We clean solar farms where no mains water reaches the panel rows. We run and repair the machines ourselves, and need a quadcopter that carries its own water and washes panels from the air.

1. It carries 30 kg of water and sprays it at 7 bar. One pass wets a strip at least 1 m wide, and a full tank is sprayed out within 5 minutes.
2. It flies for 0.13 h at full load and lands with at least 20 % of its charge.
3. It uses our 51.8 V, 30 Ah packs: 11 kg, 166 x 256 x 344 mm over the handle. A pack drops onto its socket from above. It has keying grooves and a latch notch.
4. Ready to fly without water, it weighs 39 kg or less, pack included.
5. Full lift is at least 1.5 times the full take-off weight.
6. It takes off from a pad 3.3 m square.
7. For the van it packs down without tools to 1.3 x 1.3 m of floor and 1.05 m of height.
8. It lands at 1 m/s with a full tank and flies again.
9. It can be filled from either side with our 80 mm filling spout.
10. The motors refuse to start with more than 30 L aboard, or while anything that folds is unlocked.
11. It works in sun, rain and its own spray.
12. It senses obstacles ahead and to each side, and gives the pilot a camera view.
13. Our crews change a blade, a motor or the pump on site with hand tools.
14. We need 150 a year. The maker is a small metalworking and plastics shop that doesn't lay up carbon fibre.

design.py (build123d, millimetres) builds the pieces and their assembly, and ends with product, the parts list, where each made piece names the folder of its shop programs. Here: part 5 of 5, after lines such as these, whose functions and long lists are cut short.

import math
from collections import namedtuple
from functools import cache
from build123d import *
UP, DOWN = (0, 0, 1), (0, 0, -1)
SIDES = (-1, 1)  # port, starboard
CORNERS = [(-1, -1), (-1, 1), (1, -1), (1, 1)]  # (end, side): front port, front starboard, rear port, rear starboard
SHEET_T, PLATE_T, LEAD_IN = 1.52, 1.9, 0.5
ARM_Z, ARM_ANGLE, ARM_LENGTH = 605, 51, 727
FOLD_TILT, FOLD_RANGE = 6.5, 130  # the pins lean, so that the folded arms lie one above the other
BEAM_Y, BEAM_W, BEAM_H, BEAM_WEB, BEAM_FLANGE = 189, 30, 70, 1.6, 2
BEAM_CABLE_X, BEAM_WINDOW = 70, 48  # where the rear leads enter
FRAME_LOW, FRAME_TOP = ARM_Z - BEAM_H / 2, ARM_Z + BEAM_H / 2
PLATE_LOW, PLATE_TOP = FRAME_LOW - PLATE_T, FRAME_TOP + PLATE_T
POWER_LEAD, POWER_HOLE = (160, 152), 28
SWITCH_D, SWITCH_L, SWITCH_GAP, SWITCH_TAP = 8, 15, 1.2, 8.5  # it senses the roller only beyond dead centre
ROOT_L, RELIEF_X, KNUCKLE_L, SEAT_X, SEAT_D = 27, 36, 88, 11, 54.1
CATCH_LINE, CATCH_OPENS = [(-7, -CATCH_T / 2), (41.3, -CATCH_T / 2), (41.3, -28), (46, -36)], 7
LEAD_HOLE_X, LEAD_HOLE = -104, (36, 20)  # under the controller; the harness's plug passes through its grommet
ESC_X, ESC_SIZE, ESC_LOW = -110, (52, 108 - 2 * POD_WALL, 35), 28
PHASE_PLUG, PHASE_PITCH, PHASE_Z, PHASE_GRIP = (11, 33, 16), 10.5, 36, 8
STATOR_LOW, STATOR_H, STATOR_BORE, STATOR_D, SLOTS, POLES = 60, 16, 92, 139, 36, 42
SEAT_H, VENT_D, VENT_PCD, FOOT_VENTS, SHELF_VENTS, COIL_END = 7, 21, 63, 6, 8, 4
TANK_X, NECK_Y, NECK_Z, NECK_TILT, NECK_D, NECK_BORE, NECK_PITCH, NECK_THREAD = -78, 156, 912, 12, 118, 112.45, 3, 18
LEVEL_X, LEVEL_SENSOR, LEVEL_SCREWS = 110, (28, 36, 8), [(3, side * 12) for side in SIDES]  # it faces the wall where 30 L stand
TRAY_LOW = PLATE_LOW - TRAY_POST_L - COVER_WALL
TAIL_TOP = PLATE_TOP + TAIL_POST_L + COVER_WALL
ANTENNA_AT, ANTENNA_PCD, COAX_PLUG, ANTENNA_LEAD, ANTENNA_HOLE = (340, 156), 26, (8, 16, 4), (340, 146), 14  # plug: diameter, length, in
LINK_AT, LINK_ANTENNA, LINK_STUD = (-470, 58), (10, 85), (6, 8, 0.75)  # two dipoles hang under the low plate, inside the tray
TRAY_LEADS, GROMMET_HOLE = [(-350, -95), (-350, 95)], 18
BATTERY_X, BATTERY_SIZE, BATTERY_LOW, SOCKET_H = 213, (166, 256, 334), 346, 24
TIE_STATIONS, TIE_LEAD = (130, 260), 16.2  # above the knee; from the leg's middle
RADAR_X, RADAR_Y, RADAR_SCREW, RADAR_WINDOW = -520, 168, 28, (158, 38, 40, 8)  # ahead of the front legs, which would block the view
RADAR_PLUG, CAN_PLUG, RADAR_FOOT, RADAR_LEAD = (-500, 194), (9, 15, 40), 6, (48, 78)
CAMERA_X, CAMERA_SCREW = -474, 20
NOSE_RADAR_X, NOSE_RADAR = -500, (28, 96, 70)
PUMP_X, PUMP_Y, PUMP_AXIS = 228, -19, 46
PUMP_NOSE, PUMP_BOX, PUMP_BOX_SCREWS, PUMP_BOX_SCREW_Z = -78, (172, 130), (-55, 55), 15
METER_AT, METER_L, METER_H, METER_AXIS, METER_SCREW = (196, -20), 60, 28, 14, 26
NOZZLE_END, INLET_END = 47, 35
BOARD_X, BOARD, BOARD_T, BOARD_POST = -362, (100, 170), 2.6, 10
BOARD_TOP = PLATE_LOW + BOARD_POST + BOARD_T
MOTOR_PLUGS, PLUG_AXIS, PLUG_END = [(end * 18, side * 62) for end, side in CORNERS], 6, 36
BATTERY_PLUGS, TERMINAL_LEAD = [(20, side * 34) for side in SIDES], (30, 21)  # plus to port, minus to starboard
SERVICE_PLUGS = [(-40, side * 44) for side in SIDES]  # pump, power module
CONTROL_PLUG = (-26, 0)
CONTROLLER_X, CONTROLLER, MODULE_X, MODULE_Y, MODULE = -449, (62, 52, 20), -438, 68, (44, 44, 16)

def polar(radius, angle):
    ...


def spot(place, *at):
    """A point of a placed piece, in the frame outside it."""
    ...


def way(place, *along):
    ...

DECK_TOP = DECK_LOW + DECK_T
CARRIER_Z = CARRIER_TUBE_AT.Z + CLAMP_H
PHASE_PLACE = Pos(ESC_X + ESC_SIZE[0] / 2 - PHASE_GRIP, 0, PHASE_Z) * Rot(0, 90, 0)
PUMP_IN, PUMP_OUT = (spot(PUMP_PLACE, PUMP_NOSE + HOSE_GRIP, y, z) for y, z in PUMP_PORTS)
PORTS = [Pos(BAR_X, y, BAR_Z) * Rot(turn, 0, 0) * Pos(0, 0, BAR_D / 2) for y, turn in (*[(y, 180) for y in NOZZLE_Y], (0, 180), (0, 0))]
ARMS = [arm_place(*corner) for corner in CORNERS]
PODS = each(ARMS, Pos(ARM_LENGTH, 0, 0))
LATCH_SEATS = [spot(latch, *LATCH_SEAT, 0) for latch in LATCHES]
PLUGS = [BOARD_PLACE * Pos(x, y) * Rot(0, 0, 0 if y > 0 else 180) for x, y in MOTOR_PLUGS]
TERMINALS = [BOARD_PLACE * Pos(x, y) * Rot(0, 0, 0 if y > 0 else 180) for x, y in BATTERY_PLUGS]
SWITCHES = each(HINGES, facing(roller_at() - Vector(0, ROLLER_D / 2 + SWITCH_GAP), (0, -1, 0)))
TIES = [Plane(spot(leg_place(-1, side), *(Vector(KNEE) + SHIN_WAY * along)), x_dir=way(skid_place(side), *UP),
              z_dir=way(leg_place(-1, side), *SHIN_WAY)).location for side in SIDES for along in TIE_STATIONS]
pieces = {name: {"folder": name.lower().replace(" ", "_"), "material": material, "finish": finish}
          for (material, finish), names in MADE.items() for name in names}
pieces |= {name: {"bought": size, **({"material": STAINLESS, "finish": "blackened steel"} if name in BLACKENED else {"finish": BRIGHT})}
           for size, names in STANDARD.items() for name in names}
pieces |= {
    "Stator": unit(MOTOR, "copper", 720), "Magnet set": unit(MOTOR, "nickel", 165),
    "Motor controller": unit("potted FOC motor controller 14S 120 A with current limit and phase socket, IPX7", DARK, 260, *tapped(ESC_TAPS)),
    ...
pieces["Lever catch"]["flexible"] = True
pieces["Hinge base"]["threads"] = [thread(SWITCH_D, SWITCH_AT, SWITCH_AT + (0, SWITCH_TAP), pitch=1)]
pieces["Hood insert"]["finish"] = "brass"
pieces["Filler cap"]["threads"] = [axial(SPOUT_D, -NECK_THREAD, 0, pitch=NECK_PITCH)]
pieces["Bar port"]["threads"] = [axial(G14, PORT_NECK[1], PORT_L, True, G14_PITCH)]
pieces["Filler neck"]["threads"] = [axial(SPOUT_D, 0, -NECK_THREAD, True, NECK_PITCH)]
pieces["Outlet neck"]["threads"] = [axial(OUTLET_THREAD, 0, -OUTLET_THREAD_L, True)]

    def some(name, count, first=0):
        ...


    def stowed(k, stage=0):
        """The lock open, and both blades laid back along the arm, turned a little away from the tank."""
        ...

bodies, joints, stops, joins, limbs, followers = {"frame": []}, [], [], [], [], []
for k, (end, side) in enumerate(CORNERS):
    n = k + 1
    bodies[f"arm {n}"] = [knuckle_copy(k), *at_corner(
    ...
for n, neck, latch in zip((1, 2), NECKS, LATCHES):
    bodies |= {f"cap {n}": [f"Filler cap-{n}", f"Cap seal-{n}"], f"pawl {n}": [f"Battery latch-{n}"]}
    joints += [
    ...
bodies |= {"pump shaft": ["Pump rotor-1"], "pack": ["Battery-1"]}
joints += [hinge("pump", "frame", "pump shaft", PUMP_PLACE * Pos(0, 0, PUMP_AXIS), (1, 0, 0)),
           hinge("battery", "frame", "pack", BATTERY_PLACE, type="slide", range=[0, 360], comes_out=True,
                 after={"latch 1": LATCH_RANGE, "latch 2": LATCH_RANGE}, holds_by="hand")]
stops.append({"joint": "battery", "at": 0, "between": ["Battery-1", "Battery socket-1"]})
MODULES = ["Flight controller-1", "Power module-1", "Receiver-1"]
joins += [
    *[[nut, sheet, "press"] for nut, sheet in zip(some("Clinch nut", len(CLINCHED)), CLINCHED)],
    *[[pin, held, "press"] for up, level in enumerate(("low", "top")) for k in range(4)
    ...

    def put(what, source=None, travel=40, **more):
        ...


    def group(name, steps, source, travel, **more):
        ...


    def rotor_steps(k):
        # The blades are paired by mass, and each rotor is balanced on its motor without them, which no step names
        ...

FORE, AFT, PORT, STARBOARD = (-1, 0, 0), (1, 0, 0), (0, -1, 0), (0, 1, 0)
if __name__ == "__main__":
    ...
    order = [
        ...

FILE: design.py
        put([*MODULES, "Splash wall-1"], UP), put(some("Side radar", 2), UP), put(some("Radar screw", 4) + some("Radar plug", 2), DOWN, 15),
        put("Camera-1", FORE), put(some("Camera screw", 2), UP), put(some("Cable tie", 4), in_place="tied"),
        *group("hood", [put("Hood-1"), put(some("Hood insert", 4), DOWN), put(some("Hood post", 4), DOWN)], UP, 130),
        *[put(screw_copy, DOWN, 110) for screw_copy in some("Hood screw", 4)],
        put(some("Tray post", 4), DOWN, 90), {"group": "tray", "steps": [put("Nose tray-1"), put(some("Grommet", 2), DOWN)]},
        put("@tray", path=[(0, 0, -130), (-300, 0, 0)]), put("Radar bracket-1", DOWN), put(some("Tray screw", 4), DOWN, 15),
        put("Nose radar-1", FORE),
        put(some("Bracket screw", 2), PORT), put(some("Bracket screw", 2, 2), STARBOARD),
        put(some("Tail post", 4), UP),
        *[step for n, hand in ((1, "Port"), (2, "Starboard")) for step in group(f"tail {n}", [
            put(f"{hand} tail cover-1"), put(f"Antenna-{n}", UP), put(some("Antenna screw", 3, 3 * n - 3), DOWN),
            put(f"Antenna plug-{n}", DOWN)], UP, 140)],
        put(some("Tail screw", 4), UP),
        *[step for k in range(4) for step in rotor_steps(k)],
        put("Battery-1", UP, 360),
        *group("latch", [put("Battery latch-1"), put("Latch spring-1", STARBOARD), put("Battery latch-2", STARBOARD)], AFT, 8),
        put(some("Latch bush", 4), UP), put(some("Latch screw", 4), UP)]
    joins += [[tie, f"Leg-{k // 2 + 1}", "tie"] for k, tie in enumerate(some("Cable tie", 4))]
    # Each hose end is held by the collet, and sealed by the O-ring, of its push-in port
    joins += [[f"{line} hose-1", port, "press"] for line, *ports in (("Suction", "Strainer-1", "Pump-1"), ("Pressure", "Pump-1", "Flow meter-1"),
                                                                     ("Bar", "Flow meter-1", "Inlet fitting-1")) for port in ports]


    def run(body, place, *points):
        """Points (x, y, z, direction) of a cable, given in the frame `place`."""
        return [[body, spot(place, x, y, z), way(place, *along).normalized()] for x, y, z, along in points]

    def flank(side, *points):
        """Points on the frame, given for the starboard side."""
        return run("frame", Pos(), *[(x, side * y, z, (u, side * v, w)) for x, y, z, (u, v, w) in points])

    def cable(d, *runs, finish="black rubber"):
        return {"d": d, "finish": finish, "through": [point for points in runs for point in points]}

    def in_beam(y, z):
        """From the rear bay through the side beam's window, and forward inside the beam."""
        return [(125, 155, z, FORE), (BEAM_CABLE_X, BEAM_Y - BEAM_W / 2 + 1, z, (-1, 0.6, 0)), (30, y, z, FORE), (-165, y, z, FORE)]

    def thin_lead(z):
        return [*in_beam(196, z), (-190, 181, z, (-1, -1, 0)), (-236, 132, z, (-1, -0.8, 0)), (-278, 102, z, (-1, -0.5, 0))]

    def arm_harness(k):
        end, side = CORNERS[k]
        x, y, z = spot(PLUGS[k], 0, PLUG_END, PLUG_AXIS)
        # Four heat-set turns in the tube pay out the 80 mm that folding takes, half of what they hold, and draw it back.
        start, coil, lead = ARM_LENGTH + LEAD_HOLE_X - 42, 16.5, 114
        turns = [(start - 10 - lead * angle / 360, *polar(coil, angle - 90), (-lead / math.tau, *polar(coil, angle)))
                 for angle in range(90, 1441, 90)]
        in_arm = run(f"arm {k + 1}", ARMS[k], (ARM_LENGTH + LEAD_HOLE_X, 0, ESC_LOW, DOWN), (start, 0, -15, FORE), *turns,
                     (85, 9, -12, (-1, 0, 0.2)), (SEAT_X, 0, 0, FORE))
        in_block = run("frame", ARMS[k], (-40, 0, 0, FORE))
        if end < 0:
            inside = [(-227, 148, 589, (-0.8, -0.6, -0.1)), (-275, 140, 580, FORE), (x + 40, 140, 580, FORE)]
        else:
            inside = [(175, 155, 610, FORE), *in_beam(186, 611), (-200, 168, 613, (-1, -1, 0)), (-262, 134, 612, FORE),
                      (x + 38, 136, 594, (-1, 0, -0.3))]
        return cable(11, in_arm, in_block, flank(side, *inside, (x, abs(y), z, PORT)))

    def lock_lead(k):
        end, side = CORNERS[k]
        x = CONTROLLER_X - 16 + 6 * end
        start = run("frame", SWITCHES[k], (0, 0, -SWITCH_L, DOWN))
        if end < 0:
            inside = [(-318, 130, 622, (-0.3, -1, 0))]
        else:
            inside = [(314, 149, 615, (0, -0.4, 1)), (300, 146, 627, FORE), (175, 150, 619, FORE), *thin_lead(619)]
        return cable(3, start, flank(side, *inside, (BOARD_X, 60, 624, (-1, -0.8, 0)), (x + 20, 22, 618, FORE),
                                     (x, 20, FRAME_LOW + CONTROLLER[2], DOWN)))

    def battery_lead(side):
        x, y, z = spot(TERMINALS[1], 0, *TERMINAL_LEAD)
        rising = [*[(170, out, BATTERY_LOW - 12, STARBOARD) for out in (95, 114)], (174, POWER_LEAD[1], 378, UP), (176, POWER_LEAD[1], 510, UP),
                  (POWER_LEAD[0] + 4, POWER_LEAD[1], PLATE_LOW, (-0.5, 0, 1)), (120, 155, 598, FORE)]
        return cable(12, flank(side, *rising, (BEAM_CABLE_X + 2, 174, 598, (-1, 0.65, 0)), *in_beam(186, 598)[2:], (-200, 164, 600, (-1, -1.2, 0)),
                               (-262, 121, 600, FORE), (x + 42, 121, z, FORE), (x, 80, z, PORT), (x, y, z, PORT)),
                     finish="red rubber" if side < 0 else "black rubber")

    def low_lead():
        return [(BEAM_CABLE_X, 175, 590, (-1, 0.9, 0)), *in_beam(197, 591)[2:], (-190, 181, 591, (-1, -1, 0)), (-236, 130, 588, (-1, -0.8, 0)),
                (-285, 94, 600, (-1, -0.5, 0.4)), (BOARD_X - 15, 50, 622, FORE)]

    def up_leg(aside):
        """Tied to the inner side of a front leg."""
        return [(*spot(tie, TIE_LEAD, aside, 0), way(tie, *UP)) for tie in TIES[2:]]

    def from_tray(x, y):
        """Up through a grommet and the low plate, and forward to a module."""
        hole = (TRAY_LEADS[1][0], TRAY_LEADS[1][1] + y / 8)
        return [(*hole, TRAY_LOW - 6, UP), (*hole, TRAY_LOW + 12, UP), (-378, y, 548, (0, -0.5, 1)), (-402, y, FRAME_LOW + 4, FORE),
                (x, y, FRAME_LOW + 4, FORE)]

    CONTROLLER_BACK, MODULE_BACK, MODULE_TOP = CONTROLLER_X + CONTROLLER[0] / 2, MODULE_X + MODULE[0] / 2, FRAME_LOW + MODULE[2]
    RADAR_OUT = (RADAR_X + RADAR_LEAD[0], RADAR_Y, CARRIER_Z + PLATE_T + RADAR_LEAD[1], AFT)
    RADAR_IN = CARRIER_Z + PLATE_T + RADAR_FOOT + 6 - CAN_PLUG[2]
    PUMP_FRONT, LEVEL_OUT = PUMP_X + PUMP_NOSE, (LEVEL_X, LEVEL_SENSOR[1] / 2, FRAME_LOW + LEVEL_SENSOR[2] / 2)
    # Rails: battery 51.8 V, 175 A in hover and 365 A at peak -> 400 A socket -> two 35 mm2 leads with bolted lugs -> 400 A terminals -> board.
    #   Board -> 100 A plug and sleeved, retractile harness (2 x 8 mm2, twisted pair) -> each motor controller, 42 A in hover and limited to 90 A
    #   -> 120 A plug and three phase leads, 105 A at peak -> stator. The board is varnished, and its signal and motor sockets are sealed.
    #   Board -> 10 A 80 V fuse -> pump and its controller, 5 A. Board -> 3 A 80 V fuse -> power module -> 12 V 5 A -> flight controller.
    #   Flight controller, 12 V and CAN -> receiver, camera, nose radar, side radars, and through these to the pump and the flow meter.
    #   Flight controller, 12 V and an input each -> four lock sensors and the level sensor. It beeps when the water reaches 30 L,
    #   and won't arm while the tank is fuller than that or an arm is unlocked.
    #   Coax: the two RTK antennas -> flight controller; the two link antennas -> receiver.
    #   The motors have no brake or encoder. The radio stops them; the battery's own switch cuts all rails.
    cables = [
        *[lead(k) for k in range(4) for lead in (arm_harness, lock_lead)],
        *[cable(4, run(f"arm {k + 1}", PODS[k], (*spot(PHASE_PLACE, 0, y, PHASE_PLUG[2]), AFT), (-60, y, STATOR_LOW - COIL_END, UP)))
          for k in range(4) for y in (-PHASE_PITCH, 0, PHASE_PITCH)],
        *[battery_lead(side) for side in SIDES],
        *[cable(2, flank(side, (*LINK_AT, PLATE_LOW + LINK_STUD[1], UP)),
                flank(-1, (LINK_AT[0] + 9, MODULE_Y - 9 - 30 * (side + 1), 600, AFT if side < 0 else STARBOARD),
                      (MODULE_X - 12, MODULE_Y - 8 - 6 * side, MODULE_TOP, DOWN))) for side in SIDES],
        cable(3, flank(1, (*LEVEL_OUT, STARBOARD), (LEVEL_X - 2, 128, 579, (-0.2, 1, 0.1)), *low_lead(),
                       (CONTROLLER_X + 12, 18, FRAME_LOW + CONTROLLER[2], DOWN))),
        *[cable(3, flank(side, (*ANTENNA_AT, TAIL_TOP + COAX_PLUG[2] - COAX_PLUG[1], DOWN), (*ANTENNA_LEAD, FRAME_TOP, DOWN),
                         (ANTENNA_LEAD[0] - 18, 140, 622, FORE),
                         (175, 142, 622, FORE), *thin_lead(622), (CONTROLLER_X + 20, 20, 616, FORE),
                         (CONTROLLER_X, 16, FRAME_LOW + CONTROLLER[2], DOWN)))
          for side in SIDES],
        cable(5, flank(-1, (PUMP_FRONT, -PUMP_OUT.Y, DECK_TOP + 24, FORE), (118, 62, DECK_TOP + 26, STARBOARD), (112, 138, 230, UP),
                       (162, POWER_LEAD[1], 400, UP), (164, POWER_LEAD[1], 510, UP), (POWER_LEAD[0] - 7, POWER_LEAD[1], PLATE_LOW, (-0.4, 0, 1)),
                       (122, 156, 587, FORE), *low_lead(),
                       (BOARD_X + SERVICE_PLUGS[1][0], SERVICE_PLUGS[1][1], BOARD_TOP, DOWN))),
        cable(4, flank(1, (BOARD_X + SERVICE_PLUGS[1][0], SERVICE_PLUGS[1][1], BOARD_TOP, UP), (MODULE_BACK - 4, 56, 612, (-1, 0.6, 0)),
                       (MODULE_X, MODULE_Y, MODULE_TOP, DOWN))),
        cable(4, flank(1, (BOARD_X + CONTROL_PLUG[0], 0, BOARD_TOP, UP), (CONTROLLER_BACK + 8, 0, 608, FORE),
                       (CONTROLLER_BACK - 12, 0, FRAME_LOW + CONTROLLER[2], DOWN))),
        *[cable(3, flank(side, (MODULE_X - 12, MODULE_Y - MODULE[1] / 2, FRAME_LOW + 9, PORT),
                         (MODULE_X - 12, CONTROLLER[1] / 2, FRAME_LOW + 9, PORT))) for side in SIDES],
        *[cable(3, flank(side, (*RADAR_PLUG, RADAR_IN, DOWN), (-468, 198, RADAR_IN - 18, AFT), (-424, 214, RADAR_IN - 16, (1, 1, 0.2)),
                         (-412, 232, RADAR_IN + 10, UP),
                         *up_leg(1.6), *from_tray(CONTROLLER_BACK, 22))) for side in SIDES],
        cable(3, flank(-1, (CAMERA_X + 12, 12, CARRIER_Z - 32, AFT), (-412, 50, CARRIER_Z - 28, STARBOARD), (-412, 115, CARRIER_Z - 22, STARBOARD),
                       (-423, 200, CARRIER_Z - 22, STARBOARD), (-418, 236, 235, (0.2, 0, 1)), *up_leg(-1.6), *from_tray(CONTROLLER_BACK, -10))),
        cable(3, flank(1, (NOSE_RADAR_X + NOSE_RADAR[0] / 2, 20, TRAY_LOW - 45, AFT), (-392, 30, TRAY_LOW - 45, (1, 0.4, 0)),
                       *from_tray(CONTROLLER_BACK, -14))),
        cable(6, flank(-1, RADAR_OUT, (-200, 170, 294, AFT), (-20, 165, 255, (1, 0, -0.3)), (40, 135, DECK_TOP + 40, (1, -1, -0.3)),
                       (120, -PUMP_OUT.Y, DECK_TOP + 38, AFT), (PUMP_FRONT, -PUMP_OUT.Y, DECK_TOP + 38, AFT))),
        cable(6, flank(1, RADAR_OUT, (-200, 172, 305, AFT), (70, 168, 300, AFT), (140, 40, 284, (0.2, -1, 0)),
                       (METER_AT[0] - 19, METER_AT[1], 284, AFT)))]

    def spinning(turns, pump):
        return {f"rotor {k + 1}": -end * side * 360 * turns for k, (end, side) in enumerate(CORNERS)} | {"pump": 360 * pump}

    STOWED = {joint: value for k in range(4) for joint, value in stowed(k).items()}
    product = {
        "name": "Solar panel washing quadcopter",
        "yearly": 150,
        "pieces": pieces, "bodies": bodies, "joins": joins, "joints": joints, "stops": stops, "limbs": limbs, "followers": followers,
        "springs": [{"copy": "Latch spring-1", "from": ["pawl 1", LATCH_SEATS[0]], "to": ["pawl 2", LATCH_SEATS[1]]}],
        "bends": [[f"Lever catch-{n}", f"Lock lever-{n}"] for n in range(1, 5)],
        # 48 rpm/V is 0.2 N m an ampere: 11 N m at 55 A, 21 N m at 105 A, and 2400 rpm unloaded. At 75 kg each rotor lifts 183 N at 1660 rpm
        # and 10.7 N m; at the current limit it lifts 305 to 320 N at 2140 to 2200 rpm.
        "drives": [*[{"joint": f"rotor {n}", "by": [f"Stator-{n}", f"Magnet set-{n}"], "rated": 11, "peak": 21, "speed": 14400} for n in range(1, 5)],
                   {"joint": "pump", "by": ["Pump-1", "Pump rotor-1"], "rated": 0.8, "peak": 1.6, "speed": 18000}],
        # The tank is rated for 30 L; its shell would take about twice that, so the level sensor limits the fill.
        "tools": [{"on": "Tank-1", "at": [TANK_X, 0, 430], "payload_kg": 30}],
        "balances": True,
        "carries": [{"on": ["Tank-1"], "newtons": 300}],
        "cables": cables, "order": order,
        "tolerances": {"together": [[f"{end} {level} plate", seat] for end in ("Front", "Rear") for level in ("low", "top")
                                    for seat in ("Corner block", "Side beam")]},
        "show": [{"move": spinning(2, 0), "seconds": 1}, {"move": spinning(8, 8), "seconds": 2.4, "steady": True},
                 {"move": {joint: value + spinning(9, 0).get(joint, 0) for joint, value in STOWED.items() if "rotor" in joint}, "seconds": 0.8},
                 {"move": {f"catch {n}": CATCH_OPENS for n in range(1, 5)}, "seconds": 0.2},
                 {"move": {joint: value for joint, value in STOWED.items() if "rotor" not in joint}, "seconds": 0.8},
                 {"move": {"fold 1": FOLD_RANGE, "fold 2": FOLD_RANGE} | {f"catch {n}": 0 for n in range(1, 5)}, "seconds": 1},
                 {"move": {"fold 3": FOLD_RANGE, "fold 4": FOLD_RANGE}, "seconds": 1},
                 {"move": {rotor: stowed(k, 1)[rotor] + spinning(9, 0)[rotor] for k in (2, 3) for rotor in [f"rotor {k + 1}"]}, "seconds": 0.5}],
        "spec": {"grams": 39000, "volts": 51.8, "watts": 9000, "run_hours": 0.13,
                 "loads": [*[{"on": f"Blade hub-{n}", "newtons": 340, "way": UP} for n in range(1, 5)], {"in": "Spray bar-1", "bar": 7}],
                 "flows": [{"of": "water", "bar": 9, "in": PUMP_OUT, "out": spot(PORTS[0], 0, 0, NOZZLE_END - 3), "bore": 4}]}}
